Visit note: contract field-services company, which builds its own equipment

They plough small fenced plots and cannot find drivers for such slow work. They want a driverless shuttle plough: it goes back and forth across a plot without turning round, laying each slice beside the last. They would build two a year.

**Work**
- Plough at least 160 mm deep, with a shallower setting for thin soil. Their heaviest soil pulls back with 4,800 N.
- Cover at least 0.07 ha an hour, and run three hours on a tank.
- A crew with a tractor can prepare the plot first and finish the ends afterwards. Up to 6 m may stay unploughed at each end.

**Size and transport**
- Pass a 2.5 m gate and stand in a 10 m shed.
- Weigh no more than 1,800 kg, for their trailer.
- Be towed between plots at walking pace with its tools on, at least 60 mm clear of the ground.

**Safety**
- The plot is closed while the machine works. It must still sound a warning before it sets off, and a person on either side must be able to stop it.
- If it loses its line, it stops itself within 8 m.
- With the engine dead, it holds on a 15% slope.

**Service**
- Mud, dust, rain and stones are normal. A hidden stone must not wreck it.
- The crews carry 12 V spares, a grease gun and a test lamp. They must be able to find any electrical fault with those.

**Stock to be used**
- Drive wheels from their larger tractors: W10 x 36 rims with 11-36 tyres, 1,480 mm across, eight studs on a 203.2 mm circle, 152.4 mm pilot.
- The spare bonnet of their small tool carrier, 570 mm wide and 1,320 mm long.

**Cost**
They aim at 60,000 dollars a machine, in parts and shop time. Processes and suppliers are open.

**Design reasoning**

### What the soil and the slope ask for

The heaviest soil pulls with 4,800 N. I design for 1,600 kg, and take rolling resistance on soft ground as 0.2 of the weight, or 3.1 kN. At the 740 mm tyre radius the axle then needs (4.8 + 3.1) x 0.74 = 5.9 kN m. At 0.95 m/s that is 7.5 kW at the ground, or 8.8 kW from the engine at 85% efficiency. A bought 11 kW two-stroke, with 35 N m at 3,000 rpm, covers it. A light wheel that follows the ground gets a load case of 1,000 N upward.

### Ploughing both ways without a lift

A tractor that turns needs steering, a wide headland and some way to find its next line. A machine with a plough at each end only has to reverse. The choice is then how to raise the idle plough. Hydraulic lifts would need a pump, valves and cylinders, which the cost aim argues against.

Instead the whole chassis rocks 10 degrees about its single drive axle. The axle's reaction pushes the trailing end down with 5.9 kN m. The draught, acting at half depth, lifts it with 4.8 x 0.83 = 4.0 kN m. The difference holds the trailing depth wheel on the ground. At full tilt the working share is 180 mm deep and the leading one about 200 mm clear. A second hole for the depth wheel gives 150 mm.

The left tyre runs on ploughed soil, so a shallower second body at each end loosens its track.

### Finding the line and the end

A buried wire or electronic steering would need more than a test lamp. The last furrow is already there, so a guide wheel runs in it at each end. The two wheels stand 6.2 m apart, so a sideways error of 20 mm turns the machine by only 0.2 degrees. Longer arms would steer better, but the shed sets the limit.

Both arms hang on one 45 mm pin in line with the axle, outboard of the left tyre. Rocking therefore does not lift them. Each arm swivels on a kingpin, and a brace to the chassis draws the trailing wheel across into the new furrow. That makes the step of about 290 mm, against a share that cuts 300.

The arm is a 101.6 x 5 tube in S235. With 1,000 N at the wheel and the arm on its stop, bending beside the root sleeve is 1,000 x 2,780 / 34,900 = 80 MPa, of 235 at yield. The sleeve's holes cut away the tube's top and bottom, so the welds round them pass it on; these have to be worked out for fatigue, and tested.

For the ends, the crew opens a cross furrow at least 150 mm deep. A feeler wheel ahead of each guide wheel drops into it. At a fall of 80 mm its cam closes a limit switch, and the drive reverses.

### One movement that reverses the drive

Belt and spur gears give 250/180 x 55/22 x 72/18 x 66/15 x 56/14 = 244. That makes 12.3 rpm, 0.95 m/s and 7,200 N m, against the 5,900 needed.

A dog clutch would have to be stopped and lined up. Two bronze cones slide between two loose pinions instead, one of which drives through an idler. An electric actuator pushes them with 2,500 N. With oiled friction of 0.08, a 10 degree cone at a mean radius of 68 mm carries 54 N m, even while friction resists its seating. The shaft brings 35 x 250/180 = 49 N m; the friction is to be tested.

There is no differential, so one wheel in loose soil does not stop the machine. The final gear carries 7,200 / 0.14 = 51 kN at its teeth. It is 110 mm wide and runs midway between two 32014 bearings of its own, so the half-shafts carry only torque there. If only one wheel grips, with half the weight on it and a grip of 0.7, then 7.85 kN x 0.7 x 0.74 m = 4.1 kN m reaches its half-shaft's 45.25 mm neck, or 225 MPa. The half-shafts are therefore 42CrMo4, which yields at about 375 MPa in shear when quenched and tempered; fatigue at the neck is still to be worked out. The gears are case-hardened 16MnCr5.

The engine's centrifugal clutch frees the axle when the engine stops. A spring-applied brake of 32 N m sits on the layshaft, where 70.4 of ratio turns it into 2,250 N m at the axle.

### Letting a stone win

Each plough leg hangs on an M20 pivot and two M10 bolts. On the main leg these shear at 2 x 58 mm² x 480 MPa x 117/527 = 12 kN at the share. The drive can pull only 9.7 kN, so a stall leaves them whole and a blow breaks them. The leg then swings back. Legs and beams are S355 plate 20 mm thick. Shares, boards and landsides are bolted-on wear steel.

### Making two a year

No press or moulding tool pays at this number. The frame is laser-cut plate and sawn sections, mostly in S235, welded. The stocked bonnet saves a pressing.

The gear case is the exception. Six shaft and rail lines need stiff bosses, so its halves and the axle trumpets are sand-cast iron, with 8 mm walls and 1.5 degrees of draft on the case. A welded case would need thick bosses let in, and stress relief before boring.

Dowels carry the reversing torque. Between case and trumpet, two 16 mm pins 170 mm apart take 3,600 / 0.17 = 21 kN each. Their holes are reamed through both pieces together. The price is that case, trumpets and frame become a marked set.

Bearings, brakes, centrifugal clutch, actuator, switches and small wheels are bought.

### Relays, stops and leads

Relays on one panel do the switching at 12 V. Every load but the starter and the dynamo relay's coil is fused, and a test lamp reaches the panel's terminals. One stop button stands at a right-hand corner, toward the unploughed land. The other is on the control station at the left. A horn sounds for 3 s before each start.

A switch between the two arms reads how far the guide wheels hang. If they leave the furrow, the run relay drops out after 6 s. If the far guide wheel stops turning for 6 s at open throttle, the engine idles and the brake comes on.

The arms' switch leads plug into the left of the control box. They run along the outrigger and hang in a loop at the hinge. Draw wires pull the feelers' leads on through the arm tubes.

### Building and servicing it

The gear case is closed with its shafts inside, and gets its brakes and wheels. The welded frame is lowered over the trumpets, shimmed 2 mm a side, bolted, and reamed for its dowels. Control box, engine, ploughs and covers follow, then the outrigger and the arms. The outrigger unbolts so that the left wheel can come off. Eleven nipples grease the hinges.

### Check against the brief

The model below still lacks the trip bar asked for at the end and seals with a dust lip, and must get both before its release.

- **Depth:** 180 and 150 mm by geometry. The depth wheel runs on ploughed soil and may sink, and hard soil uses up the hold-down margin above, which is gone at a rolling resistance of 4.0 / 0.74 - 4.8 = 0.6 kN. What the tilted weight adds must be worked out; to be tested.
- **Draught:** 5.9 of 7.2 kN m; met by calculation, grip to be tested.
- **Output:** 0.95 x 0.29 x 3,600 = 990 m²/h, or 0.10 ha, before slip and reversing; to be tested.
- **Tank:** at full power, 11 kW x 0.45 kg/kWh / 0.74 kg/l = 6.7 l/h, so 29 litres last 4.3 h; to be tested.
- **Unploughed ends:** 3.2 to 5.1 m from the share's positions, before the run-in to full depth; to be tested.
- **Gate:** 2.27 of 2.5 m, from the key on the control station to the right stop button; met.
- **Shed:** 8.77 m at work, 9.0 m with arms and feelers level, of 10 m; met.
- **Mass:** the budget was 1,400 kg. The pieces add up to about 1,600, over budget but under the limit; to be weighed.
- **Towing:** 92 mm under the track body with the legs in their travel holes, on unloaded tyres. Loaded drive tyres settle by about 30 mm, which leaves 62 mm against 60: not shown until that settling is measured. Past 32 mm, the track body must go higher on its leg. Bolted 20 mm lower on its leg, the track body would keep only 43 of the 60 mm. The price is that it loosens the soil only about 90 mm deep. The leading guide arm also reaches 3.2 m beyond the tow pin, so the drawbar must be longer than that and pass under the arm; to be tested. Towing also turns the clutch drum, at 3,000 rpm for 0.95 m/s; its limit must be checked for walking pace.
- **Warning, and a stop on either side:** 3 s of horn, and a button on each side; met.
- **Lost line:** 6 s is 5.7 m, plus braking; to be tested.
- **Slope:** 15% needs 2.35 kN and the brake holds 3.0 kN; met by calculation. The brake's coil and the throttle solenoid are fed through a relay that only the turning dynamo holds in. Without it, an engine that died by itself in work would leave the brake off until the far guide wheel had stood still for 6 s or someone pressed stop, and rolling away keeps that wheel turning. That the relay pulls in at idle, with the clutch still open, is to be tested.
- **Stones:** the shear bolts are to be tested. A released track leg has no stop of its own, and its depth tyre ends against the brace while the share is still in the ground. So a wire in the stop buttons' circuit runs past both track legs, clipped to frame and leg, and parts as either leg swings back; that the machine then halts before the tyre gets there is to be worked out and tested. The clip on the leg must let the wire slide, as the travel holes raise it there by 26 mm.
- **12 V and stock parts:** 12 V throughout; the hubs' bolt circle is 203.2 mm, their pilot 152.2 and the bonnet 570 wide; met.
- **Mud, dust and rain:** limit switches and sockets are IP67, but the seals of axle, hubs, input shaft and shift rail are type A and must become type AS, with a dust lip; to be tested.
- **Electrical faults found with a test lamp:** to be tested.
- **Cost:** not costed, and must be before release. Rocking instead of hydraulics, cut and welded plate, relays and the stocked bonnet serve it.

The main weakness is that nothing senses a person. Safety rests on the closed plot and two buttons. Each guide arm, which does not rock with the chassis, must therefore carry a trip bar across tyres and ploughs that breaks the stop buttons' circuit; how far ahead and how low it must hang, to halt the machine in time yet clear the soil when trailing, has to be worked out. A cross furrow that is too shallow can also be missed. The run relay then drops out only 5.7 m after the guide wheel last left a furrow, and braking follows; the room for that must be worked out.

design.py (build123d, millimetres) builds the pieces and their assembly, and ends with product, the parts list, where each made piece names the folder of its shop programs. Its other words: bodies: what moves as one, the first standing still; joins: how the copies of a body hold; joints: a tree, each at 0 in the pose drawn; stops: copies that meet at the end of a range; loops: pins that close a linkage; couples: gears, screws, belts and cables; followers: pushed along until they touch; rolls: how it runs on the floor; cables: drawn only; order: each copy with the way it comes from, and how far; show: about six seconds of the product at work; along: threaded on before the wire is fixed; pushed: stays until it is moved on; digs: goes into the ground; yearly: how many are made in a year; spec: the ratings, loads, sizes and flows of such a product; drives: what moves each axis; tools: tool points with their payload; tolerances: datums, sizes and fits that matter, by piece. Part 1 of 8:

FILE: design.py
"""Driverless shuttle plough: one drive axle, a rocking chassis with a plough at each end, and two guide arms with feelers."""

import math
from bisect import bisect
from functools import cache
from itertools import accumulate

from build123d import *


def sin(angle):
    return math.sin(math.radians(angle))


def cos(angle):
    return math.cos(math.radians(angle))


def tan(angle):
    return math.tan(math.radians(angle))


def polar(centre, radius, angle):
    return centre[0] + radius * cos(angle), centre[1] + radius * sin(angle)


def bearing_of(a, b):
    return math.degrees(math.atan2(b[1] - a[1], b[0] - a[0]))


def swung(point, centre, angle):
    return polar(centre, math.dist(centre, point), bearing_of(centre, point) + angle)


def bolt_circle(d, count, start=0):
    return [polar((0, 0), d / 2, start + 360 * k / count) for k in range(count)]


# ---------------------------------------------------------------- standard parts
PITCH = {4: 0.7, 5: 0.8, 6: 1, 8: 1.25, 10: 1.5, 12: 1.75, 16: 2, 20: 2.5, 24: 3}
CLEAR = {4: 4.5, 5: 5.5, 6: 6.6, 8: 9, 10: 11, 12: 13.5, 16: 17.5, 20: 21, 24: 24.5}
HEXAGON = {5: (8, 3.5, 4.7), 6: (10, 4, 5.2), 8: (13, 5.3, 6.8), 10: (16, 6.4, 8.4), 12: (18, 7.5, 10.8), 16: (24, 10, 14.8), 20: (30, 12.5, 18), 24: (36, 15, 21.5)}  # flats, head, nut
WASHER, KINGPIN_WASHER = {5: (5.3, 15, 2), 6: (6.4, 12, 1.6), 10: (10.5, 30, 2.5), 12: (13, 24, 2.5), 16: (17, 30, 3), 20: (21, 37, 3), 24: (25, 44, 4)}, (25, 72, 5)  # bore, outside, thick
TAPER = {30205: (25, 52, 16.25, 15, 13), 30206: (30, 62, 17.25, 16, 14), 32206: (30, 62, 21.25, 20, 17), 30208: (40, 80, 19.75, 18, 16), 30211: (55, 100, 22.75, 21, 18), 32014: (70, 110, 25, 25, 19)}  # bore, outside, width, inner ring, outer ring
SHIFT_BEARING, NEEDLE_BEARING, PINION_BEARING = (50, 80, 16), (20, 26, 16), (30, 37, 20)  # 6010, HK2016, HK3020
SHIMS = {30205: (42, 51.9, 1), 30206: (50, 61.9, 1), 32206: (50, 61.9, 1), 32014: (99, 109.5, 1)}  # DIN 988, but for the last; their thickness is picked to set the taper bearings
SEAT, BALL_SEAT = 0.02, 0.01  # a bearing's shaft seat is this much over: m5 for taper rollers, k5 for balls
HOUSING = 0.03  # and its housing this much under, N7
EASY_HOUSING = 0.02  # or this much over, H7, where the outer ring stands still and comes out by hand
LEAD_IN = 1  # chamfer at the mouth of a bearing's seat in the gear case
SLIDE = 0.02  # a keyed seat that a hub slides onto, g6
PRESS = 0.04  # bushes and pins that are pressed in
RUN = 0.07  # play of a pin in its bush
PIVOT_PLAY = RUN + PRESS  # a pin in a pressed bush is this much under, since the bush closes by its interference
FLOAT = 0.2  # end play of a pivot
SUNK_HEAD = 2.24  # a countersink, in screw diameters
TUBE_CAP_T = 2  # discs that close the ends of small tubes
REAM_STOCK, REAM_LEAD = 0.4, 2  # a dowel hole that is reamed with its mate is drilled this much under, and a blind one this much deeper
SLIP = 0.3  # a hole for what is welded into it is this much over

# ---------------------------------------------------------------- drive wheels
TYRE_R, TYRE_W, TRACK = 740, 290, 1450
AXLE_Z = TYRE_R
LUG_ROWS, LUG_H, LUG_L, LUG_W, LUG_SLANT, LUG_STEP = 26, 38, 122, 34, 42, 94
RIM_R, RIM_W, RIM_LIP, RIM_T = 457, 254, 24, 5  # W10 x 36
WHEEL_PILOT, WHEEL_BOLTS, WHEEL_DISC_T = 152.4, bolt_circle(203.2, 8, 22.5), 8  # eight-stud tractor pattern
HUB_X, HUB_FLANGE_X, HUB_FACE_X, HUB_END_X, HUB_D, HUB_FLANGE_D = 754, 768, 790, 836, 100, 240
HUB_PILOT, HUB_PILOT_PLAY = (56, 18), 0.04  # the ground seat that centres the hub on its half-shaft
DRUM_D, DRUM_WEB, DRUM_WALL = 250, 8, 9
AXLE_CAP_D, AXLE_CAP_T, AXLE_CAP_EDGE = 80, 12, 3

# ---------------------------------------------------------------- transmission
FINAL = (5, 14, 56, 0.3)  # module, pinion, wheel, pinion's shift
THIRD = (4, 15, 66, 0.3)
SECOND = (3, 18, 72, 0)
FORWARD = (3, 22, 55, 0)
REVERSE = (3, 20, 50, 0)  # through an idler of the pinion's size
BACKLASH, SPLINE_PLAY = 0.2, 0.1
AXLE_SPLINE, FINAL_SPLINE, THIRD_SPLINE, SECOND_SPLINE, CONE_SPLINE = (1.5, 34), (1.5, 33), (1.5, 38), (1.5, 28), (1.5, 23)  # module, teeth


def centres(stage):
    return stage[0] * (stage[1] + stage[2]) / 2


def tip_d(module, teeth, shift=0):
    return module * (teeth + 2 + 2 * shift)


def root_d(module, teeth, shift=0):
    return module * (teeth - 2.5 + 2 * shift)


def pinion_of(stage):
    return stage[0], stage[1], stage[3]


def wheel_of(stage):
    return stage[0], stage[2], -stage[3]


# Shaft centres as (y, z) from the axle.
FINAL_AT = polar((0, 0), centres(FINAL), -30)
THIRD_RISE = 35
THIRD_AT = polar(FINAL_AT, centres(THIRD), THIRD_RISE)
LAY_AT = polar(THIRD_AT, centres(SECOND), 100)
INPUT_AT = polar(LAY_AT, centres(FORWARD), 140)
IDLER_TURN = math.degrees(math.acos((centres(FORWARD) ** 2 + centres(REVERSE) ** 2 - (REVERSE[0] * REVERSE[1]) ** 2) / (2 * centres(FORWARD) * centres(REVERSE))))
IDLER_AT = polar(LAY_AT, centres(REVERSE), bearing_of(LAY_AT, INPUT_AT) - IDLER_TURN)
FORK_REACH, FORK_ANGLE = 105, 165
RAIL_AT = polar(INPUT_AT, FORK_REACH, FORK_ANGLE)

CASE_ROOMS = [((0, 0), 158), (FINAL_AT, 150), (THIRD_AT, 124), (LAY_AT, 100), (INPUT_AT, 92), (RAIL_AT, 45)]
CASE_FLOOR, CASE_FLOOR_T, CASE_FACE, CASE_WALL, CASE_LIP, CASE_LIP_T, CASE_DRAFT = 112, 12, 140, 8, 36, 16, 1.5
CASE_BOSSES = [((0, 0), 216), (FINAL_AT, 108), (THIRD_AT, 90), (LAY_AT, 90), (INPUT_AT, 80), (RAIL_AT, 54)]
CASE_BOLT_OUT, CASE_SPOT_D, CASE_SPOT_DEEP, CASE_DOWEL = 24, 20, 1.5, 10
PLUGS_AT, PLUG_D, PLUG_PITCH, PLUG_BOSS, PLUG_RING = [(235, -170), (360, 60), (20, 170)], 20, 1.5, 44, (20.2, 24, 1.5)  # drain; oil level; breather, above the oil at either tilt
SHOULDER_X, RELIEF = 108, 3  # inner rings of the taper bearings; room behind them
INPUT_SEAL, LAY_SEAL, RAIL_SEAL, AXLE_SEAL, HUB_SEAL = (25, 40, 7), (28, 40, 7), (20, 35, 7), (70, 100, 10), (40, 62, 7)
STOP_BRAKE, STOP_BRAKE_BORE, STOP_BRAKE_FLANGE_T, STOP_BRAKE_DISC, STOP_BRAKE_HUB = (148, 64), 50, 9, (118, 10), (42, 25)  # spring-applied, on the layshaft's right end
STOP_BRAKE_SEAT_D, STOP_BRAKE_KEY, STOP_BRAKE_SCREWS, STOP_BRAKE_TAP, LAY_TAP = 25, (8, 7, 18, 4), bolt_circle(132, 3, 90), (6, 14), (10, 22)
RELEASE_REACH, RELEASE_Z, RELEASE_ARM = 150, (2, 48), (20, 6)  # the stop brake's hand release: its cable draws the yoke's arm toward an arm on the flange
LAY_WASHER = (10.5, 28, 4)  # it bridges the bore of the stop brake's hub

BULL_W, BULL_HUB_D, BULL_MOUTH_D = 110, 78, 56  # the final gear runs midway between bearings of its own, and both half-shafts plug into it
GEAR_WINDOW_D, BULL_WINDOWS, THIRD_WINDOWS, SECOND_WINDOWS = 50, bolt_circle(180, 8), bolt_circle(168, 8), bolt_circle(134, 6)
FINAL_BODY_D, FINAL_SEAT_X, FINAL_GROOVE, FINAL_GROOVE_R = 60, 60, 5, 1.5
THIRD_TEETH_X, THIRD_HUB_D = (62, 100), 84
THIRD_BODY_D, THIRD_SHOULDER_D, THIRD_NECK_D, SECOND_HUB_D, SECOND_SPLINE_X, SECOND_RUN_OUT = 52, 48, 38, 70, (-25, 25), 17
SECOND_W = 30
LAY_BODY_D, LAY_SEAT_D, LAY_SEAT_X, LAY_HUB_D, LAY_KEY = 38, 34, 62, 56, (10, 8, 36, 5)
FIRST_TEETH_X = (78, 103)
CONE_D, CONE_X, CONE_ANGLE, CONE_SHOULDER, CONE_TRAVEL = 140, (14, 38), 10, (58, 12), 3
CUP_D, CUP_MOUTH_X, CUP_FLOOR_X, CUP_BACK_X = 156, 18, 44, 52
PINION_BORE, PINION_SEAT_D, PINION_END_X, THRUST_D, PINION_OIL_HOLE = PINION_BEARING[1] - HOUSING, PINION_BEARING[0] - 0.01, 104, 45, (5, 72)  # hole: d, x
PINION_LIP = (32, 2)  # in the cup's floor; the spline's end keeps the idle pinion off its cone by it
PULLEY_SEAT_D, PULLEY_X, PULLEY_HUB, PULLEY_KEY, BELT_X = 22, 150, (50, 45), (6, 6, 32, 3.5), -175
PULLEY_D, ENGINE_PULLEY_D, PULLEY_W, PULLEY_WASHER = 250, 180, 32, (44, 5)
PULLEY_RIM_D, PULLEY_BOLTS, PULLEY_SHIM, PULLEY_SHIMS = 274, bolt_circle(90, 4, 45), (110, 1), 6  # the belt is tightened by moving shims from between the halves to under the bolts' heads
BELT_W, BELT_H, BELT_PITCH_H, BELT_ANGLE = 16.3, 13, 3.5, 40  # section XPB
IDLER_PIN_D, IDLER_SPIGOT_D, IDLER_BORE, IDLER_X, IDLER_FACE = NEEDLE_BEARING[0], 18, NEEDLE_BEARING[1] - HOUSING, 77, 114
RAIL_D, RAIL_PLAY, RAIL_X, FORK_T, FORK_BOSS, FORK_PIN = 20, 0.05, (-131, 195), 19, (36, 40), 6
RAIL_END_ROOM, RAIL_VENT = 4, (4, 28)  # in its blind socket, for the cones' wear; d and length of the drilling that vents the socket
FORK_RING, FORK_COVER_T, FORK_SCREW_CIRCLE, FORK_TAP = (110, 72), 3, 95, (4, 9)
COUPLING, COUPLING_HOLES, COUPLING_HOLE_D, RAIL_HOLE_IN = (30, 52), (13, 39), 10.2, 12
ACTUATOR_SHUT, ACTUATOR_OUT, ACTUATOR_EYE, ACTUATOR_LUG_T, ACTUATOR_LUG_EDGE = 155, 34, 20, 8, 13

TRUMPET_BARREL, TRUMPET_CORE, TRUMPET_SPIGOT, TRUMPET_NOSE = 110, 86, 130, (124, 752)
TRUMPET_FLANGE, TRUMPET_BOLTS = (210, 18), bolt_circle(175, 6)
TRUMPET_DOWELS, TRUMPET_DOWEL, TRUMPET_DOWEL_DEEP = bolt_circle(170, 2, 90), (16, 36), 19  # they pass the case's reaction to the frame, 21 kN each
FRAME_FLANGE, FRAME_BOLTS, FRAME_DOWELS, FRAME_DOWEL = (200, 16), bolt_circle(165, 6)[:4], bolt_circle(165, 3, 30)[:2], 16
FRAME_DOWEL_PILOT = 14  # cheek and trumpet are opened from it and reamed together, once the frame is bolted on
BRAKE_FLANGE, BRAKE_X, BRAKE_BOLTS = (176, 14), 714, bolt_circle(150, 4, 45)
AXLE_INNER_X, AXLE_OUTER_X, AXLE_BODY_D, SPLINE_RUN_OUT = 175, 717, 53, 24  # backs of the outer rings
AXLE_START_X, AXLE_THREAD, AXLE_NUT, AXLE_RELIEF = 5, (55, 2), (75, 13), (52, 4)  # a self-locking nut sets each half-shaft's bearings
AXLE_NECK_R = 3  # corners of the necks that the half-shaft's splines run out into

# ---------------------------------------------------------------- engine and what serves it
ENGINE_X, CRANK_AT, ENGINE_DROP, ENGINE_FOOT_T = 170, (90, 1260), 120, 14
ENGINE_BOLTS = [(ENGINE_X + x, CRANK_AT[0] + y) for x in (-155, 155) for y in (-125, 125)]
CRANK_D, CRANK_END_X = 30, -195
ENGINE_TORQUE, ENGINE_RPM, EFFICIENCY = 35, 3000, 0.85  # N m at full power; the share of it that belt and gears pass on
MANIFOLD_AT, STACK_FLANGE_BOLTS, STACK_GASKET_T = (20, 350, 1400), [(-42, 0), (42, 0)], 1.5
STACK_FLANGE_OUTLINE = [(-72, 0, 12), (0, -42, 34), (72, 0, 12), (0, 42, 34)]
RADIATOR_SIZE, RADIATOR_Z, RADIATOR_BOLT_Z, RADIATOR_EAR_T = (330, 60, 380), 1210, (1240, 1380), 8
GUARD_X, GUARD_T, GUARD_DEEP, GUARD_Y, GUARD_Z, GUARD_STUD_Y, GUARD_STUD_Z, GUARD_STUD_D = -215, 1.5, 62, (-80, 340), (812, 1378), (-45, 305), 1112, 20

# ---------------------------------------------------------------- frame
CHEEK_X, CHEEK_T, CHEEK_TOP, CHEEK_HUMP, CHEEK_BOTTOM, CHEEK_END, CHEEK_NOSE = 300, 10, 800, 850, 590, 1130, 490
CHEEK_WINDOWS, CHEEK_WINDOW = [(y, 695) for y in (-600, -320, 320, 600)], (200, 90)
FRAME_SHIM_T = 2  # picked to fill the gap between the welded frame and each trumpet
FRAME_FLANGE_X = CHEEK_X - FRAME_SHIM_T
STRUT_PIVOT, SHEAR_BOLTS = (-1060, 700), [(-910, 750), (-910, 650)]  # M20; two M10, which shear at 14 kN on the track share and let its leg swing back
SHEAR_D = 10  # grade 8.8, threaded to the head
CHANNEL, CHANNEL_L, CHANNEL_Y = (120, 45, 5), 940, (-930, -410, 555, 930)
DECK_Z = CHEEK_TOP + CHANNEL[1]
BOX_HOLE, MUDGUARD_HOLE = (340, -35), (442, 30)  # in each channel, along and across
CROSS_TUBE, CROSS_Y, CROSS_Z, CROSS_X, OUTRIGGER_ANGLE = (70, 70, 4, 8), 830, 638, (-870, 820), 45
CROSS_TOP = CROSS_Z + CROSS_TUBE[1] / 2
SIDE_RAIL_X, SIDE_RAIL_Y = -1290, (-720, 1000)
RAIL_INSIDE = SIDE_RAIL_X + CROSS_TUBE[0] / 2
SPLICE, SPLICE_BOLTS = (110, 150, 12), [(y, z) for y in (-32, 32) for z in (-56, 56)]  # the outrigger comes off for the left wheel
OUTRIGGER_X = CROSS_X[0] - 2 * SPLICE[2]
OUTRIGGER_L = (OUTRIGGER_X - RAIL_INSIDE) / cos(OUTRIGGER_ANGLE)
POST, NEAR_POST, FAR_POST, POST_PIN = (60, 40, 4, 5), (-610, 570, 5), (900, 680, 26), (16, 150, 90)  # post: foot's y, length, lean; pin: d, length, below the top
POST_SLEEVE, POST_SLEEVE_L, POST_SLEEVE_DOWN = (70, 50, 4, 8), 140, 10  # round the near post, so far below its top
SLEEVE_HOLES, POST_SLEEVE_X = [(-14, 60), (-14, 120)], (POST[0] - POST_SLEEVE[0]) / 2 + POST_SLEEVE[2]  # two bolts pin the sleeve to the post, their lock nuts only nipped up: from the post's middle, and below its top
HOOP, HOOP_Y, HOOP_FOOT_Z, HOOP_RADII, HOOP_TOP = (10, 50), -575, 610, (480, 930), 1530
MAST, MAST_FOOT, MAST_TOP, MAST_STRUT, MAST_LAP = (40, 12), (760, 1010), (500, 1665), (150, 1360), 15
STANDARD_D, STANDARD_WALL, STANDARD_PATH = 26.9, 2.6, [(230, CROSS_TOP), (230, 1130), (60, 1260)]
SCRAPER, SCRAPER_Z, SCRAPER_Y, STALK, STALK_X = (300, 100, 6), 820, 806, (40, 10), 635
SCRAPER_TAB_L, SCRAPER_BOLT_Z = 55, 788  # the blade rests on its stalk, and is bolted to it by a tab
SHELF_T, SHELF_Y, SHELF_EAR = 10, (1000, CHEEK_END), (-240, -110, 1275)
SHELF_HOLES, SHELF_FOOT_T = [(215, -1085), (270, -1085)], 5
RELEASE_STEP = 120  # the stop brake's release lever stands so far left of the handbrake
RELEASE_HOLES = [(x - RELEASE_STEP, y) for x, y in SHELF_HOLES]
BOW, BOW_Y, BOW_PATH, BOW_R = (12, 40), 1105, [(-CHEEK_X, 690), (-95, 690), (55, 520), (CHEEK_X, 520)], (260, 70)
JAW_X, JAW_T, JAW_PIN, JAW_PIN_OUT, JAW_GUSSET = (-235, -170), 12, (24, (-1165, 520)), 35, 90
PROP_X, PROP_D, PROP_Z, PROP_FOOT, PROP_SOCKET, PROP_BRACKET_T = 468, 25, (470, 1255), (64, 10), (50, 610, 785), 15
PROP_Y = CHANNEL_Y[0] - CHANNEL[0] / 2 - PROP_BRACKET_T - PROP_SOCKET[0] / 2
PROP_BORE, PROP_SCREW_Z = 26, 740
UPRIGHT, UPRIGHT_X, UPRIGHT_Y, BEARER = (40, 40, 4, 5), 205, 465, (50, 50, 6)  # from the engine's middle
ENGINE_BED = CRANK_AT[1] - ENGINE_DROP

# ---------------------------------------------------------------- covers
BONNET_NOSE, BONNET_TILT, BONNET_T, BONNET_L = (ENGINE_X, -760, 1425), 3, 1.5, 1320
BONNET_ROWS = [(2, 22, 34), (40, 55, 78), (110, 116, 124), (220, 210, 168), (330, 268, 198), (470, 282, 222), (700, 285, 238), (1000, 285, 238), (BONNET_L, 283, 230)]  # along, half width, height
BONNET_FULL, BONNET_TAIL = 3.2, 110
LOUVRES, LOUVRE_W, LOUVRE_LIP = [(480, 1180, 125), (540, 1180, 95), (420, 1180, 65)], 9, 12  # from, to, height
NOSE_RIB_T, NOSE_RIB_KNEE, NOSE_RIB_END, NOSE_RIB_H, NOSE_BAR, NOSE_BAR_AT = 8, (30, 68.8), (44, 81.5), 22, (8, 84), (-8, 38)
SILL_T, SILL_HALF, PAD, PAD_REACH = 6, 291, (40, 90, 6), 45
GRILLE_Y, GRILLE_R, GRILLE_T, GRILLE_ANGLE, GRILLE_H, GRILLE_SIDE, GRILLE_SLOTS, GRILLE_BAR, TRIM_D = 50, 30, 2, 41, 265, (355, 275), 10, 10, 20
BOX_SIZE, BOX_Y, BOX_T, BOX_R = (940, 580, 238), -710, 2, 3
LID_SKIRT, LID_SCREW_Y, LID_SCREW_DOWN, BATTEN, BATTEN_X = 30, (-220, 30), 14, (30, 560, 5), 440
BOX_CORNER, LID_SEAL, LID_SEAL_SQUEEZE = (20, 20, 3), (10, 5), 1.5
LID_GAP, LID_R, LID_PAD = 2, 1.5, (20, 12, 5)  # the skirt clears the box all round, and a tapered rubber pad fills the gap at each screw
ENTRY_THREAD, ENTRY_HOLE, ENTRY_Z = (16, 1.5), 16.2, 50  # glands in the box's back, sockets in its left wall
GLAND_X = {"earth": -300, "coils": -260, "legs": -220, "return": -185, "vent": -380, "horn": -150, "release": 20, "fan": 60, "solenoid": 100, "actuator": 140, "brake": 180, "starter": 220, "dynamo": 260, "button": 320}
SOCKET_Y = {"station": -225, "near": -185, "stop": -145, "far": -105}
BUTTON_D = 22
HORN_Z, HORN_STUD, HORN_TERMINALS = 150, (8, 14), [(x, -38, 20) for x in (-8, 8)]  # behind the box, above its gland
# The control station stands behind the near post and faces outward, so that it is worked from beside every wheel's and plough's path
STATION, STATION_WALL, STATION_LID_H, STATION_AT, STATION_PITCH = (80, 160, 75), 3, 25, (-420, 880), 45
STATION_SCREWS, STATION_ENTRY_Z, STATION_BRACKET_T = [(-26, -64), (26, 64)], 20, 6
STATION_PILLAR, STATION_LID_TAP = (12, 8), (4, 14)  # d and from the corner; for the lid's screws
# The other stop button stands on a post at the far right corner, in line with the tyre's outer face and 500 from its tread: it is struck by someone who walks beside the machine on the unploughed land
STOP_POST, STOP_POST_L, STOP_POST_X, STOP_POST_LEAN = (40, 40, 5), 540, 765, 45
STOP_CASE, STOP_CASE_AT, STOP_CASE_SCREWS = (80, 80, 75), (22, 480), bolt_circle(70, 2, STOP_POST_LEAN)  # its middle across and along the post
BATTERY, BATTERY_AT, BATTERY_FRAME, STRAP, STRAP_FOOT = (278, 175, 190), (-230, 0), (310, 256, 5), (30, 3), 36
PANEL, PANEL_AT, RELAY, RELAY_EARS, RELAY_FOOT_T = (406, 300, 6), (203, 0), (60, 70, 62), 96, 3
PANEL_BOLTS = [(x, y) for x in (-183, 183) for y in (-130, 130)]
RELAYS_AT, TERMINAL_PITCH = [(x, y) for y in (65, -65) for x in range(-165, 166, 66)][:-1], 18
MUDGUARD_X, MUDGUARD_W, MUDGUARD_R, MUDGUARD_T, MUDGUARD_ANGLES, MUDGUARD_SIDE_T, MUDGUARD_FOOT = 470, 190, 840, 2, (-44, -14, 32), 3, 52
MUDGUARD_SKIRT, MUDGUARD_SKIRT_ANGLES = 30, (-8, 29)  # the rim that is turned down along its outer edge
MUDGUARD_STUD_D, MUDGUARD_STUD_Z, MUDGUARD_STUD_TAP = 20, (1310, 1210), (10, 20)  # they tie the right mudguard to the front and the rear upright
STACK_X, STACK_D, STACK_WALL, STACK_R, STACK_TOP, WIRE_Z = -165, 48.3, 2.6, 96, 2355, 1660
SILENCER_D, SILENCER_WALL, SILENCER_Z, SILENCER_END_T = 101.6, 2, (2120, 2315), 2
STAY_D, STAY_Z, STAY_FOOT, STAY_LUG = 10, 1975, (-520, -4), (50, 30, 5)  # on the stack; x and angle on the mudguard
STAY_PAD, STAY_BOLT_X = (110, 30, 4), -612
TANK_D, TANK_L, TANK_T, TANK_AT, FILLER_X, FILLER_D = 300, 420, 1.5, (735, 1585), -100, 50
SADDLE_T, SADDLE_BOLT_Z = 5, (1370, 1430)
COIL_AT, COIL_D, COIL_L, COIL_EARS, COIL_FOOT_T, COIL_BRACKET_T = [(-285, 1510), (-350, 1450)], 56, 150, 70, 4, 6
CLEANER_AT, CLEANER_LID_D, CLEANER_D = (275, -1330, 825), 225, 165

# ---------------------------------------------------------------- plough bodies
ROCK = 10  # the chassis tips this far, and the body then lies level
PLOUGH_AT, TRACK_BODY_AT = (330, -1100, 0), (-650, -770, 32)  # the share points
SHARE_ANGLE, SHARE_RISE, SHARE_T, SHARE_BEVEL, SHARE_LAND = 58, 30, 10, 25, 1
SHARE_OUTLINE = [(2, 0), (354, 0), (380, 110), (68, 110)]  # along the edge, up the slope
SHARE_BOLTS, BOARD_BOLTS = [(120, 72), (215, 72), (310, 72)], [(150, 130), (240, 156), (330, 130)]
BOARD_T, BOARD_FLAT, BOARD_R, BOARD_VIEW = 6, 175, 220, 45
BOARD_OUTLINE = [(72, 79), (385, 79), (455, 112, 100), (720, 158, 150), (950, 295, 55), (790, 340, 150), (490, 360, 400), (205, 285, 20)]  # seen square to the middle of its curve
FROG_T, FROG_SPAN, FROG_END = 12, (45, 172), 360
FROG_SIDE_T, FROG_SIDE_TAIL, FROG_SIDE_TOP = 10, (-555, -400), 130  # the plate that carries the frog back to the leg
WING_AT, BOARD_STAY, BOARD_STAY_R, BOARD_STAY_WING, BOARD_STAY_LEG = (750, 45), (8, 30), 16, (-20, 35), (-68, -110, -132)  # the stay's screw, along and round the board; its first leg's ends; bend, bolt and end on the plough's leg
FROG_WEB_T, FROG_WEB_AT, FROG_WEB_HEEL = 8, (320, 105), 550  # where it ends under the frog, and on the frog's side
LANDSIDE_T, LANDSIDE_OUTLINE = 10, [(-32, 3), (-600, 3), (-600, 135, 20), (-330, 135, 20), (-190, 87), (-32, 10)]
FOOT_BOLTS = [(-420, 65), (-530, 65), (-470, 108)]
BEAM_T = 20
# The beam is welded inside the right cheek. The leg hangs on it by an M20, and by two M10 that shear at 12 kN on the share.
# It then swings back under the air cleaner until the share is out of the ground and its handle meets the beam's horn
PLOUGH_PIVOT, PLOUGH_SHEAR_R, PLOUGH_SHEAR_ANGLE, PLOUGH_PINNED, PLOUGH_SWING = (-1300, 570), 117, 25, 65, 88
PLOUGH_SHEAR_BOLTS = [polar(PLOUGH_PIVOT, PLOUGH_SHEAR_R, PLOUGH_SHEAR_ANGLE - k * PLOUGH_PINNED) for k in (0, 1)]
BEAM_OUTLINE = [(-1345, 668, 10), (-1265, 668, 40), (-CHEEK_END, CHEEK_TOP - SHELF_T), (-1030, CHEEK_TOP - SHELF_T, 10), (-1030, 540, 30), (-1140, 540, 15), (-1180, 465, 25), (-1250, 465, 40), (-1350, 540, 30)]
PLOUGH_LEG_OUTLINE = [(-1165, 650, 25), (-1335, 612, 45), (-1405, 472, 90), (-1598, 380, 70), (-1645, 117, 10), (-1475, 87, 10), (-1415, 345, 200), (-1178, 472, 25)]
HANDLE_D, HANDLE_AT, HANDLE_X = 24, (-1350, 505), (215, 415)
SHANK_OUTLINE = [(-910, 400, 20), (-910, 520, 20), (-1150, 560, 200), (-1425, 555, 80), (-1425, 420, 100), (-1320, 151, 10), (-1150, 122, 10), (-1120, 390, 90)]
STRUT, STRUT_Y, STRUT_Z, STRUT_FLANGE_T = (60, 100, 6, 12), -980, (715, 460), 12
TINE_D, TINE_PATH, TINE_R, TINE_LEAN = 30, [(557, 294), (595, 29), (525, -200)], 150, 40  # it touches the board so far round its curve
DEPTH_Y, DEPTH_OFFSET, SHALLOW_AT = -1330, 215, (-1385, 475)  # the furrow is 180 deep, or 150 with the wheel in the second hole
# For travel the bodies stay on. Each plough leg is swung back by PLOUGH_PINNED, and bolted there through its upper hole. Each track leg is swung forward by ROAD_SWING,
# onto the cheek's second pair of holes. Both depth wheels, in their third hole, then stand at ROAD_Y and hold the chassis level
ROAD_SWING, ROAD_Y = 11, -1260

# ---------------------------------------------------------------- guide arms
ARM_X, ARM_H, ARM_D, ARM_WALL, ARM_BOW, ARM_TAIL = -1100, 220, 101.6, 5, 950, 62
KINGPIN_Y, KINK_Y = 300, 440  # the tube leaves its upright kingpin level, and then slopes down
HEAD_Y, HEAD_X, ARM_NOSE = 2695, 1055, 55  # from the kink
ARM_RANGE = (-17, 12)  # against the chassis
PIN_D, BUSH_D, BUSH_L, BUSH_FLANGE = 45, 52, 48, (64, 4)
NIPPLE_D, NIPPLE_PITCH, NIPPLE_IN, GREASE_GROOVE, GREASE_HOLE = 8, 1, 8, (50, 5), 4  # each bush takes its grease through a groove round it and a hole, so far from its flange
EYE_D, EYE_L, EYE_STACK, LUG_T, DECK_T, DECK = 66, 52, 135, 15, 20, (230, -360, -200)
NIPPLE_CLEAR = 15  # from a nipple's axis to a plate that is welded beside it: room for the fillet and the gun's coupler
EYE_X = (-EYE_STACK + BUSH_FLANGE[1], EYE_STACK - 2 * (EYE_L + BUSH_FLANGE[1]) - FLOAT)  # where each eye starts
LUG_X = (EYE_X[0] + NIPPLE_IN + NIPPLE_CLEAR, EYE_X[1] + EYE_L - NIPPLE_IN - NIPPLE_CLEAR - LUG_T)
SLEEVE_L = 132
KINGPIN_FLOAT = 2  # end play of the sleeve, which takes up the thickness tolerance of the rolled deck under it
DECK_TOP = ARM_H - SLEEVE_L / 2 - BUSH_FLANGE[1]
HINGE_PLATE_T, HINGE_BOSS, STOP_R, STOP_D = 12, (76, 106), 150, 50
HINGE_BOSS_X = ARM_X - EYE_STACK - FLOAT - BUSH_FLANGE[1]
HINGE_PIN_X = HINGE_BOSS_X - HINGE_BOSS[1] - BUSH_FLANGE[1] - FLOAT
HINGE_PIN_L = ARM_X + EYE_STACK + FLOAT - HINGE_PIN_X
KEEPER_D, KEEPER_T = 100, 10
# The brace is at its dead centre between level and leading. So the leading guide wheel's flank runs 290 from the landside, 10 less than the share cuts, and the trailing wheel is drawn into the new furrow.
BRACE_ARM_AT, BRACE_FRAME_AT, BRACE_D, BRACE_TOMMY, BRACE_LUG_T = (120, -425, 20), (-185, -1250, 890), 25, (10, 120, 150), 12
BRACE_SPACER, BRACE_SPACER_FOOT, BRACE_BOLT = (19.4, 6), 28, (16, 80, 42)  # the bolt's d, length, and plain shank, which reaches into the lug
ROD_END_H, ROD_END_IN, ROD_END_BALL, ROD_END_B, BRACE_HOLE = 66, 24, 28.58, 21, 16.2  # M16
HEAD_SLEEVE, SPINDLE_D, SPINDLE_FLANGE, HEAD_RANGE, HANDWHEEL_D = (60, 130), 36, (90, 14), 10, 140
HEAD_PLATE_T, QUADRANT, QUADRANT_R = 10, (50, 110, 8), 90
LEG, LEG_OFFSET, LEG_DROP, LEG_R = (30, 50), 150, 425, 60
GUIDE_R, GUIDE_W, GUIDE_RIM_R, GUIDE_RIM_W = 280, 135, 152, 90  # 5.00-12
GUIDE_BOLTS, GUIDE_PILOT, GUIDE_DISC_T = bolt_circle(100, 4, 45), 72, 4
WHEEL_HUB_Z, WHEEL_HUB_BACKS, WHEEL_HUB_FLANGE = (-55, 42), (-27, 12), (130, 12)  # from the wheel's middle
STUB_COLLAR_D, STUB_TAIL = 56, 64
FEELER_AT, FEELER_L, FEELER_OFFSET, FEELER_KINKS, FEELER_D, FEELER_WALL, FEELER_R, FEELER_TAIL, FEELER_RANGE = (-110, -20), 1045, 585, (150, 75), 42.4, 3.2, 90, 32, 30
FEELER_PIN_D, FEELER_SPIGOT_D, FEELER_BOSS, FEELER_BUSH, FEELER_BOSS_X = 20, 28, (40, 64), (26, 17, 34, 3), 32
FEELER_NIPPLE_IN = ARM_NOSE + HEAD_PLATE_T + NIPPLE_CLEAR - FEELER_BOSS_X
CAM_FLATS, CAM_FLATS_PLAY = (14, 5), 0.2  # across and along the feeler shaft; they drive the cam's carrier
CARRIER_T, CAM_SCREW_R, CAM_SETTING = 6, 30, 10  # a screw in the carrier's slot clamps the cam, up to so many degrees either way
FEELER_STOP = (25, 70, 80)  # d, from the pivot, length
FEELER_WHEEL_R, FEELER_WHEEL_W, FEELER_RIM_R, FEELER_HUB, FEELER_TRACK = 215, 95, 127, 90, 140  # 3.50-10
SWITCH, SWITCH_HOLES, SWITCH_SUNK, SWITCH_REACH, ROLLER_D, CAM_T = (70, 40, 36), [(10, -14), (60, 14)], 5, 26, 12, 8
SWITCH_FLOAT, SWITCH_PAD_T = 2, 20  # the stop switch can be set so far every way on its bracket; the feelers' switches stand on pads
SENSOR, SENSOR_NUT, SENSOR_GAP, MAGNET, MAGNET_STUD, MAGNET_R = (12, 1, 60), (17, 4), 6, (20, 6), (5, 8), 54  # a reed switch on the far leg counts its guide wheel's turns
SENSOR_BRACKET, SENSOR_BRACKET_X, SENSOR_BRACKET_R = (5, 30), 65, (38, 95)
# Each furrow ends about 3 m short of the cross furrow, where the plough went in or came out, so the guide wheel is up on the land before its feeler gets there.
# The cross furrows are opened three slices wide and at least 150 deep, so the feeler wheel falls to the bottom and has room to stop. Its cam is set on blocks, to close the switch at a fall of 80.
# The stop switch reads the mean fall of both guide wheels against the axle: 120 to 150 in work, with the loaded drive tyres 30 down.
# The first step of its cam closes one contact at 85, and the second opens the other at 225.
FEELER_CAM = (50, (4.5, 0), (10.5, 4))  # base radius; then each corner, in degrees of fall from level ground and lift
STOP_CAM = (75, (2.2, 0), (5.2, 2.25), (8.4, 2.25), (11.4, 4.5))


def droop(reach, rise, fall):
    """The angle through which an arm sinks until its point at reach and rise has fallen so far below the hinge."""
    return math.degrees(math.atan2(rise, reach) + math.asin(fall / math.hypot(reach, rise)))


ARM_DROOP = droop(HEAD_Y, -LEG_DROP, AXLE_Z + ARM_H - GUIDE_R)
FEELER_PIVOT_Z = AXLE_Z + ARM_H - (HEAD_Y - FEELER_AT[0]) * sin(ARM_DROOP) + FEELER_AT[1] * cos(ARM_DROOP)
FEELER_DROOP = droop(FEELER_L, 0, FEELER_PIVOT_Z - FEELER_WHEEL_R) - ARM_DROOP
DEPTH_Z = AXLE_Z - (AXLE_Z - GUIDE_R + DEPTH_Y * sin(ROCK)) / cos(ROCK)
RATIO = PULLEY_D / ENGINE_PULLEY_D * math.prod(s[2] / s[1] for s in (FORWARD, SECOND, THIRD, FINAL))
AXLE_TORQUE = 100 * math.floor(ENGINE_TORQUE * RATIO * EFFICIENCY / 100)


# ================================================================ sketches and features that many pieces share
def route(points, radii=0, close=False):
    """Lines through the points, with an arc in each corner that has a radius."""
    points = [Vector(p) for p in points]
    radii = radii if isinstance(radii, (list, tuple)) else [radii] * len(points)
    corners = []
    for k, (p, r) in enumerate(zip(points, radii)):
        if not r or not close and k in (0, len(points) - 1):
            corners.append((p, None, p))
            continue
        a, b = (points[k - 1] - p).normalized(), (points[(k + 1) % len(points)] - p).normalized()
        half = a.get_angle(b) / 2
        corners.append((p + a * (r / tan(half)), p + (a + b).normalized() * (r / sin(half) - r), p + b * (r / tan(half))))
    edges = []
    for k, (start, middle, end) in enumerate(corners):
        if middle is not None:
            edges.append(Edge.make_three_point_arc(start, middle, end))
        following = corners[(k + 1) % len(corners)][0]
        if (close or k < len(corners) - 1) and (following - end).length > 1e-6:
            edges.append(Edge.make_line(end, following))
    return Wire(edges)


def outline(points):
    """A flat face through (x, y) or (x, y, corner radius)."""
    if sum(a[0] * b[1] - b[0] * a[1] for a, b in zip(points, [*points[1:], points[0]])) < 0:
        points = points[::-1]
    return Face(route([p[:2] for p in points], [p[2] if len(p) > 2 else 0 for p in points], close=True))


def steps(start, *lengths):
    """(radius, z) corners of a stepped profile from start, through each (diameter, z where it ends)."""
    ends = [start, *(z for _, z in lengths)]
    return [p for (d, z), before in zip(lengths, ends) for p in ((d / 2, before), (d / 2, z))]


def half_section(outside, inside=None, edge=0.5):
    """The section of a turned piece, between two profiles that rise along z, with its square outer corners broken."""
    points = [*outside, *(inside or [(0, outside[0][1]), (0, outside[-1][1])])[::-1]]
    points = [Vector(p) for k, p in enumerate(points) if math.dist(p, points[k - 1]) > 1e-9]
    broken = []
    for k, p in enumerate(points):
        a, b = points[k - 1] - p, points[(k + 1) % len(points)] - p
        if edge and p.X > 0 and b.cross(a).Z > 0.9 * a.length * b.length and min(a.length, b.length) > 2.4 * edge:
            broken += [p + a.normalized() * edge, p + b.normalized() * edge]
        elif abs(b.cross(a).Z) > 1e-9:
            broken.append(p)
    return Plane.XZ * Face(Wire.make_polygon(broken))


def turned(outside, inside=None, edge=0.5):
    with BuildPart() as piece:
        revolve(half_section(outside, inside, edge), Axis.Z)
    return piece.part


def ring(outside, bore, length, start=0, edge=0.5):
    return turned(steps(start, (outside, start + length)), bore and steps(start, (bore, start + length)), edge)


def plate(points, thickness, *holes):
    """A flat piece on z = 0; each of holes is (diameter, places)."""
    with BuildPart() as piece:
        with BuildSketch():
            add(outline(points))
            for d, places in holes:
                with Locations(*places):
                    Circle(d / 2, mode=Mode.SUBTRACT)
        extrude(amount=thickness)
    return piece.part


def rectangle(x0, x1, y0, y1, r=0):
    return [(x0, y0, r), (x1, y0, r), (x1, y1, r), (x0, y1, r)]


def bore(d, start, end):
    """Takes a round hole out of the piece that is being built."""
    way = Vector(end) - Vector(start)
    add(Solid.make_cylinder(d / 2, way.length, Plane(start, z_dir=way)), mode=Mode.SUBTRACT)


def rod(d, start, end):
    way = Vector(end) - Vector(start)
    add(Solid.make_cylinder(d / 2, way.length, Plane(start, z_dir=way)))


def block(x0, x1, y0, y1, z0, z1, r=0, mode=Mode.ADD):
    extrude(Pos(0, 0, z0) * outline(rectangle(x0, x1, y0, y1, r)), z1 - z0, dir=(0, 0, 1), mode=mode)


def drill(d, places, z0, z1):
    add([Solid.make_cylinder(d / 2, z1 - z0, Plane((x, y, z0))) for x, y in places], mode=Mode.SUBTRACT)


def countersink(d, places, z, frame=Location()):
    """Through holes for ISO 10642 screws, from the face at z downward."""
    for x, y in places:
        mouth = frame * Pos(x, y, z)
        revolve(mouth * half_section([(CLEAR[d] / 2, -30), (CLEAR[d] / 2, (CLEAR[d] - SUNK_HEAD * d) / 2), (SUNK_HEAD * d / 2 + 1, 1)], edge=0), Axis.Z.located(mouth), mode=Mode.SUBTRACT)


def tap_end(d, depth, z, way, at=(0, 0), spare=4):
    """A tapped hole in the end at z, which faces along way; the drill goes some spare pitches deeper."""
    core, deep = d - PITCH[d], depth + spare * PITCH[d]
    hole = [(0, 0), (d / 2, 0), (d / 2, depth), (core / 2, depth), (core / 2, deep), (0, deep + core / 2 / tan(59))]
    revolve(Pos(*at) * (Plane.XZ * outline([(r, z - way * h) for r, h in hole])), Axis((*at, 0), (0, 0, 1)), mode=Mode.SUBTRACT)


def dowel_holes(d, depth, z, places):
    """Blind reamed holes, from the face at z downward; the drill goes a little deeper than the reamer."""
    r, drilled = (d - REAM_STOCK) / 2, depth + REAM_LEAD
    section = outline([(0, 0), (d / 2, 0), (d / 2, -depth), (r, -depth), (r, -drilled), (0, -drilled - r / tan(70))])
    for at in places:
        revolve(Pos(*at, z) * (Plane.XZ * section), Axis((*at, 0), (0, 0, 1)), mode=Mode.SUBTRACT)


def key_seat(key, d, z):
    """The seat of a DIN 6885 key, on the +x side of a shaft."""
    seat = Plane((d / 2 - key[3], 0, z), x_dir=(0, 0, 1), z_dir=(1, 0, 0)) * outline(rectangle(-key[2] / 2, key[2] / 2, -key[0] / 2, key[0] / 2, key[0] / 2))
    extrude(seat, key[1], dir=(1, 0, 0), mode=Mode.SUBTRACT)


def round_neck(shaft, d, radius):
    """Rounds both corners of the shaft's neck of that diameter."""
    fillet([e for e in shaft.edges().filter_by(GeomType.CIRCLE) if math.isclose(2 * e.radius, d)], radius)


def keyway_top(key, d):
    return d / 2 + key[1] - key[3] + 0.3


def keyway(key, d, z0, z1):
    block(0, keyway_top(key, d), -key[0] / 2, key[0] / 2, z0, z1, mode=Mode.SUBTRACT)


def flank(module, teeth, shift, thinner, tip):
    """(radius, half the tooth's angle) from root to tip: the fillet that the hob's round corner leaves, and then a 20 degree involute."""
    involute = lambda a: math.tan(a) - a
    pitch, corner = module * teeth / 2, 0.2 * module
    aside = (module * math.pi / 2 + thinner) / 2 - 1.25 * module * tan(20) - corner * tan(35)
    points = []
    for normal in (90, 55, 37, 27, 21):
        deep = module * (1.25 - shift) - corner * (1 - sin(normal))
        rolled = deep / tan(normal)
        points.append((math.hypot(pitch - deep, rolled), math.pi / teeth - math.atan2(rolled, pitch - deep) - (aside + corner * cos(normal) - rolled) / pitch))
    low, thick = max(points[-1][0], pitch * cos(20)), module * (math.pi / 2 + 2 * shift * tan(20)) - thinner
    points += [(r, thick / (2 * pitch) + involute(math.radians(20)) - involute(math.acos(pitch * cos(20) / r))) for r in (low + (tip - low) * (k / 5) ** 1.2 for k in range(1, 6))]
    return [(r, math.degrees(a)) for r, a in points]


def gear(module, teeth, shift=0, thinner=BACKLASH, z=0):
    """The outline of a spur gear, with a tooth on +x."""
    points = flank(module, teeth, shift, thinner, tip_d(module, teeth, shift) / 2)
    (root, foot), (tip, land), edges = points[0], points[-1], []
    for k in range(teeth):
        at = lambda r, a: Vector(*polar((0, 0), r, 360 * k / teeth + a), z)
        edges += [Edge.make_spline([at(r, side * a) for r, a in points]) for side in (-1, 1)]
        edges.append(Edge.make_three_point_arc(at(tip, -land), at(tip, 0), at(tip, land)))
        edges.append(Edge.make_three_point_arc(at(root, foot), at(root, 180 / teeth), at(root, 360 / teeth - foot)))
    return Face(Wire.combine(edges)[0])


def cut_teeth(module, teeth, shift, z0, z1, thinner=BACKLASH):
    blank = Face(Wire.make_circle(tip_d(module, teeth, shift) / 2 + 1, Plane((0, 0, z0))), [gear(module, teeth, shift, thinner, z0).outer_wire()])
    extrude(blank, z1 - z0, dir=(0, 0, 1), mode=Mode.SUBTRACT)


def spline_bore(module, teeth):
    return module * (teeth - 2)


def spline_points(module, teeth):
    """The broached outline that slides on a splined shaft."""
    half = flank(module, teeth, 0, -SPLINE_PLAY, tip_d(module, teeth) / 2 + 0.25)[1:]
    return [polar((0, 0), r, 360 * k / teeth + a) for k in range(teeth) for r, a in [*((r, -a) for r, a in half), *half[::-1]]]


def cut_spline(spline, z0, z1):
    extrude(Pos(0, 0, z0) * outline(spline_points(*spline)), z1 - z0, dir=(0, 0, 1), mode=Mode.SUBTRACT)


def box_section(w, h, wall, r):
    return Face(outline(rectangle(-w / 2, w / 2, -h / 2, h / 2, r)).outer_wire(), [outline(rectangle(wall - w / 2, w / 2 - wall, wall - h / 2, h / 2 - wall, max(r - wall, 0))).outer_wire()])


def round_section(d, wall=0):
    return Face(Wire.make_circle(d / 2), [Wire.make_circle(d / 2 - wall)] if wall else [])


def flat_section(w, h):
    return outline(rectangle(-w / 2, w / 2, -h / 2, h / 2))


def sawn(section, length, start=0, end=0):
    """A length of stock along z, its ends mitred: a positive mitre lies further along z on the +x side."""
    with BuildPart() as piece:
        extrude(Pos(0, 0, -100) * section, length + 200, dir=(0, 0, 1))
        split(bisect_by=Plane((0, 0, 0), z_dir=(-sin(start), 0, cos(start))), keep=Keep.TOP)
        split(bisect_by=Plane((0, 0, length), z_dir=(-sin(end), 0, cos(end))), keep=Keep.BOTTOM)
    return piece.part


def bent(section, path):
    """Stock bent along a path that starts in the xy plane; the section's x lies in that plane."""
    heading = path % 0
    with BuildPart() as piece:
        sweep(Plane(path @ 0, x_dir=Vector(0, 0, 1).cross(heading), z_dir=heading) * section, path)
    return piece.part

def folded(points, radius, t):
    """The section of sheet that is folded along a line through its middle."""
    line = route(points, radius + t / 2)
    sides = [[(e @ u) + Vector(0, 0, side * t / 2).cross(e % u) for u in (0, 0.5, 1)] for side in (1, -1) for e in line.order_edges()]
    count = len(sides) // 2
    edges = [Edge.make_line(a, c) if (a + c - b * 2).length < 1e-6 else Edge.make_three_point_arc(a, b, c) for a, b, c in sides]
    return Face(Wire.combine([*edges, Edge.make_line(sides[0][0], sides[count][0]), Edge.make_line(sides[count - 1][2], sides[-1][2])])[0])


def flange(start, end, height, t, radius):
    """Adds an upright flange to the edge from start to end of a sheet on z = 0; the sheet lies to the edge's left."""
    start, end = Vector(start), Vector(end)
    along = (end - start).normalized()
    across = Plane(start, x_dir=along.cross(Vector(0, 0, 1)), z_dir=-along)
    extrude(across * folded([(0, t / 2), (radius + t / 2, t / 2), (radius + t / 2, height)], radius, t), (end - start).length, dir=along)


def tray(length, width, height, t, radius):
    """Adds a sheet with four upright flanges and open corners; the sizes are outside."""
    x, y, back = length / 2 - radius - t, width / 2 - radius - t, 1
    block(-x, x, -y, y, 0, t)
    for a, b in (((back - x, -y), (x - back, -y)), ((x, back - y), (x, y - back)), ((x - back, y), (back - x, y)), ((-x, y - back), (-x, back - y))):
        flange(a, b, height, t, radius)


def arch(y, half, height, power, lean):
    """One section of the bonnet: a full arch on the sill, whose sides lean in."""
    turns = [k * math.pi / 400 for k in range(401)]
    rise = [abs(math.sin(t)) ** (2 / power) if 0 < k < 400 else 0 for k, t in enumerate(turns)]
    fine = [Vector((half - lean * height * r) * math.copysign(abs(math.cos(t)) ** (2 / power), math.cos(t)), y, height * r) for t, r in zip(turns, rise)]
    run = [0, *accumulate((b - a).length for a, b in zip(fine, fine[1:]))]
    spots = [(bisect(run, s := run[-1] * k / 16) - 1, s) for k in range(1, 16)]
    return [fine[0], *(fine[i] + (fine[i + 1] - fine[i]) * ((s - run[i]) / (run[i + 1] - run[i])) for i, s in spots), fine[-1]]


def evenly(rows, count):
    """Rows at even steps, on curves that pass through the given ones and never overshoot them."""
    gaps = [math.hypot(b[0] - a[0], max(abs(v - u) for u, v in zip(a[1:], b[1:]))) for a, b in zip(rows, rows[1:])]
    rates = [[(v - u) / h for u, v in zip(a, b)] for a, b, h in zip(rows, rows[1:], gaps)]
    slopes = [rates[0], *([2 * p * q / (p + q) if p * q > 0 else 0 for p, q in zip(a, b)] for a, b in zip(rates, rates[1:])), rates[-1]]
    out = []
    for i in range(count):
        s, k = i * sum(gaps) / (count - 1), 0
        while k < len(gaps) - 1 and s > gaps[k]:
            s, k = s - gaps[k], k + 1
        t, h = s / gaps[k], gaps[k]
        out.append([(1 + 2 * t) * (1 - t) ** 2 * a + t * (1 - t) ** 2 * h * p + t * t * (3 - 2 * t) * b + t * t * (t - 1) * h * q for a, b, p, q in zip(rows[k], rows[k + 1], slopes[k], slopes[k + 1])])
    return out


# ================================================================ transmission
def case_tangents(grow):
    """For each shaft's room: where the wall's arc round it starts, has its middle, and ends."""
    following = [*CASE_ROOMS[1:], CASE_ROOMS[0]]
    out = [bearing_of(a, b) - math.degrees(math.acos((ra - rb) / math.dist(a, b))) for (a, ra), (b, rb) in zip(CASE_ROOMS, following)]
    return [[polar(at, r + grow, out[k - 1] + (out[k] - out[k - 1]) % 360 * f) for f in (0, 0.5, 1)] for k, (at, r) in enumerate(CASE_ROOMS)]


def case_wire(grow):
    arcs = case_tangents(grow)
    return Wire([e for k, arc in enumerate(arcs) for e in (Edge.make_line(arcs[k - 1][2], arc[0]), Edge.make_three_point_arc(*arc))])


CASE_SPOTS = [tuple(round(v) for v in tuple(case_wire(CASE_BOLT_OUT) @ (k / 16))[:2]) for k in range(16)]
CASE_DOWELS = CASE_SPOTS[3::8]
CASE_BOLTS = [p for p in CASE_SPOTS if p not in CASE_DOWELS]
CASE_SEATS = {side: [(FINAL_AT, final), (THIRD_AT, 30206), (LAY_AT, 30206), (INPUT_AT, 30205)] for side, final in ((1, 30208), (-1, 32206))}
RAIL_SEAL_DEEP, RAIL_SOCKET_X, IDLER_SPOT_D = RAIL_SEAL[2] + 0.5, RAIL_END_ROOM - RAIL_X[0], IDLER_PIN_D + 24


def case_bosses(side):
    return CASE_BOSSES + ([(IDLER_AT, 46), (LAY_AT, STOP_BRAKE[0] + 4)] if side > 0 else [(p, PLUG_BOSS) for p in PLUGS_AT])


def cup_back(number, side):
    """The floor of a taper bearing's seat; on the left a shim lies on it."""
    return SHOULDER_X + TAPER[number][2] + (SHIMS[number][2] if side < 0 else 0)


def case_room(stock=0):
    with BuildPart() as room:
        extrude(Pos(0, 0, -stock) * Face(case_wire(2 + stock * tan(CASE_DRAFT))), CASE_FLOOR + stock, dir=(0, 0, 1), taper=CASE_DRAFT)
        fillet(room.edges().group_by(Axis.Z)[-1], 5)
    return room.part


def case_body(side, stock=0):
    """The outside of one half, its joint on z = 0; as cast, there is stock on the joint and on the bosses."""
    slope = tan(CASE_DRAFT)
    top = CASE_FLOOR + CASE_FLOOR_T
    with BuildPart() as half:
        extrude(Pos(0, 0, -stock) * Face(case_wire(CASE_LIP + stock * slope)), CASE_LIP_T + stock, dir=(0, 0, 1), taper=CASE_DRAFT)
        extrude(Face(case_wire(CASE_WALL + 2)), top, dir=(0, 0, 1), taper=CASE_DRAFT)
        fillet(half.edges().group_by(Axis.Z)[-1], 8)
        fillet([e for e in half.edges() if abs(e.center().Z - CASE_LIP_T) < 0.01 and case_wire(CASE_WALL).distance_to(e @ 0.5 - Vector(0, 0, CASE_LIP_T)) < 5], 3)
        for at, d in case_bosses(side):
            add(Solid.make_cone(d / 2 + 1, d / 2 + 1 - (CASE_FACE + stock - top + 4) * tan(3), CASE_FACE + stock - top + 4, Plane((*at, top - 4))))
    return half.part


def case_half(side):
    with BuildPart() as half:
        add(case_body(side))
        add(case_room(), mode=Mode.SUBTRACT)
        inside, outside = CASE_FLOOR - 1, CASE_FACE + 1
        drill(TRUMPET_SPIGOT, [(0, 0)], inside, outside)
        drill(12, TRUMPET_BOLTS, inside, outside)
        dowel_holes(TRUMPET_DOWEL[0], TRUMPET_DOWEL_DEEP, CASE_FACE, TRUMPET_DOWELS)
        for at, number in CASE_SEATS[side]:
            seat = TAPER[number][1] + EASY_HOUSING
            drill(seat, [at], inside, cup_back(number, side))
            drill(TAPER[number][1] - 10, [at], inside, cup_back(number, side) + RELIEF)
            add(Solid.make_cone(seat / 2 + LEAD_IN + 1, seat / 2 - 1, LEAD_IN + 2, Plane((*at, inside))), mode=Mode.SUBTRACT)
        drill(CASE_DOWEL, CASE_DOWELS, 0, CASE_LIP_T)
        if side > 0:
            drill(LAY_SEAL[1], [LAY_AT], inside, outside)
            for x, y in STOP_BRAKE_SCREWS:
                tap_end(*STOP_BRAKE_TAP, CASE_FACE, 1, (LAY_AT[0] + x, LAY_AT[1] + y), 2)
            drill(RAIL_D, [RAIL_AT], inside, outside)
            drill(RAIL_SEAL[1], [RAIL_AT], CASE_FACE - RAIL_SEAL_DEEP, outside)
            drill(IDLER_SPIGOT_D, [IDLER_AT], inside, outside)
            drill(IDLER_SPOT_D, [IDLER_AT], inside, IDLER_FACE)
            drill(10, CASE_BOLTS, 0, CASE_LIP_T)
        else:
            drill(INPUT_SEAL[1], [INPUT_AT], inside, outside)
            drill(RAIL_D, [RAIL_AT], inside, RAIL_SOCKET_X)
            drill(PLUG_D, PLUGS_AT, inside, outside)
            drill(CLEAR[10], CASE_BOLTS, 0, CASE_LIP_T)
            drill(CASE_SPOT_D, CASE_BOLTS, CASE_LIP_T - CASE_SPOT_DEEP, CASE_LIP_T + 5)
            mirror(about=Plane.XY, mode=Mode.REPLACE)
    return half.part


@cache
def make_right_case():
    return case_half(1)


@cache
def make_left_case():
    return case_half(-1)


TRUMPET_DRAFT = 8
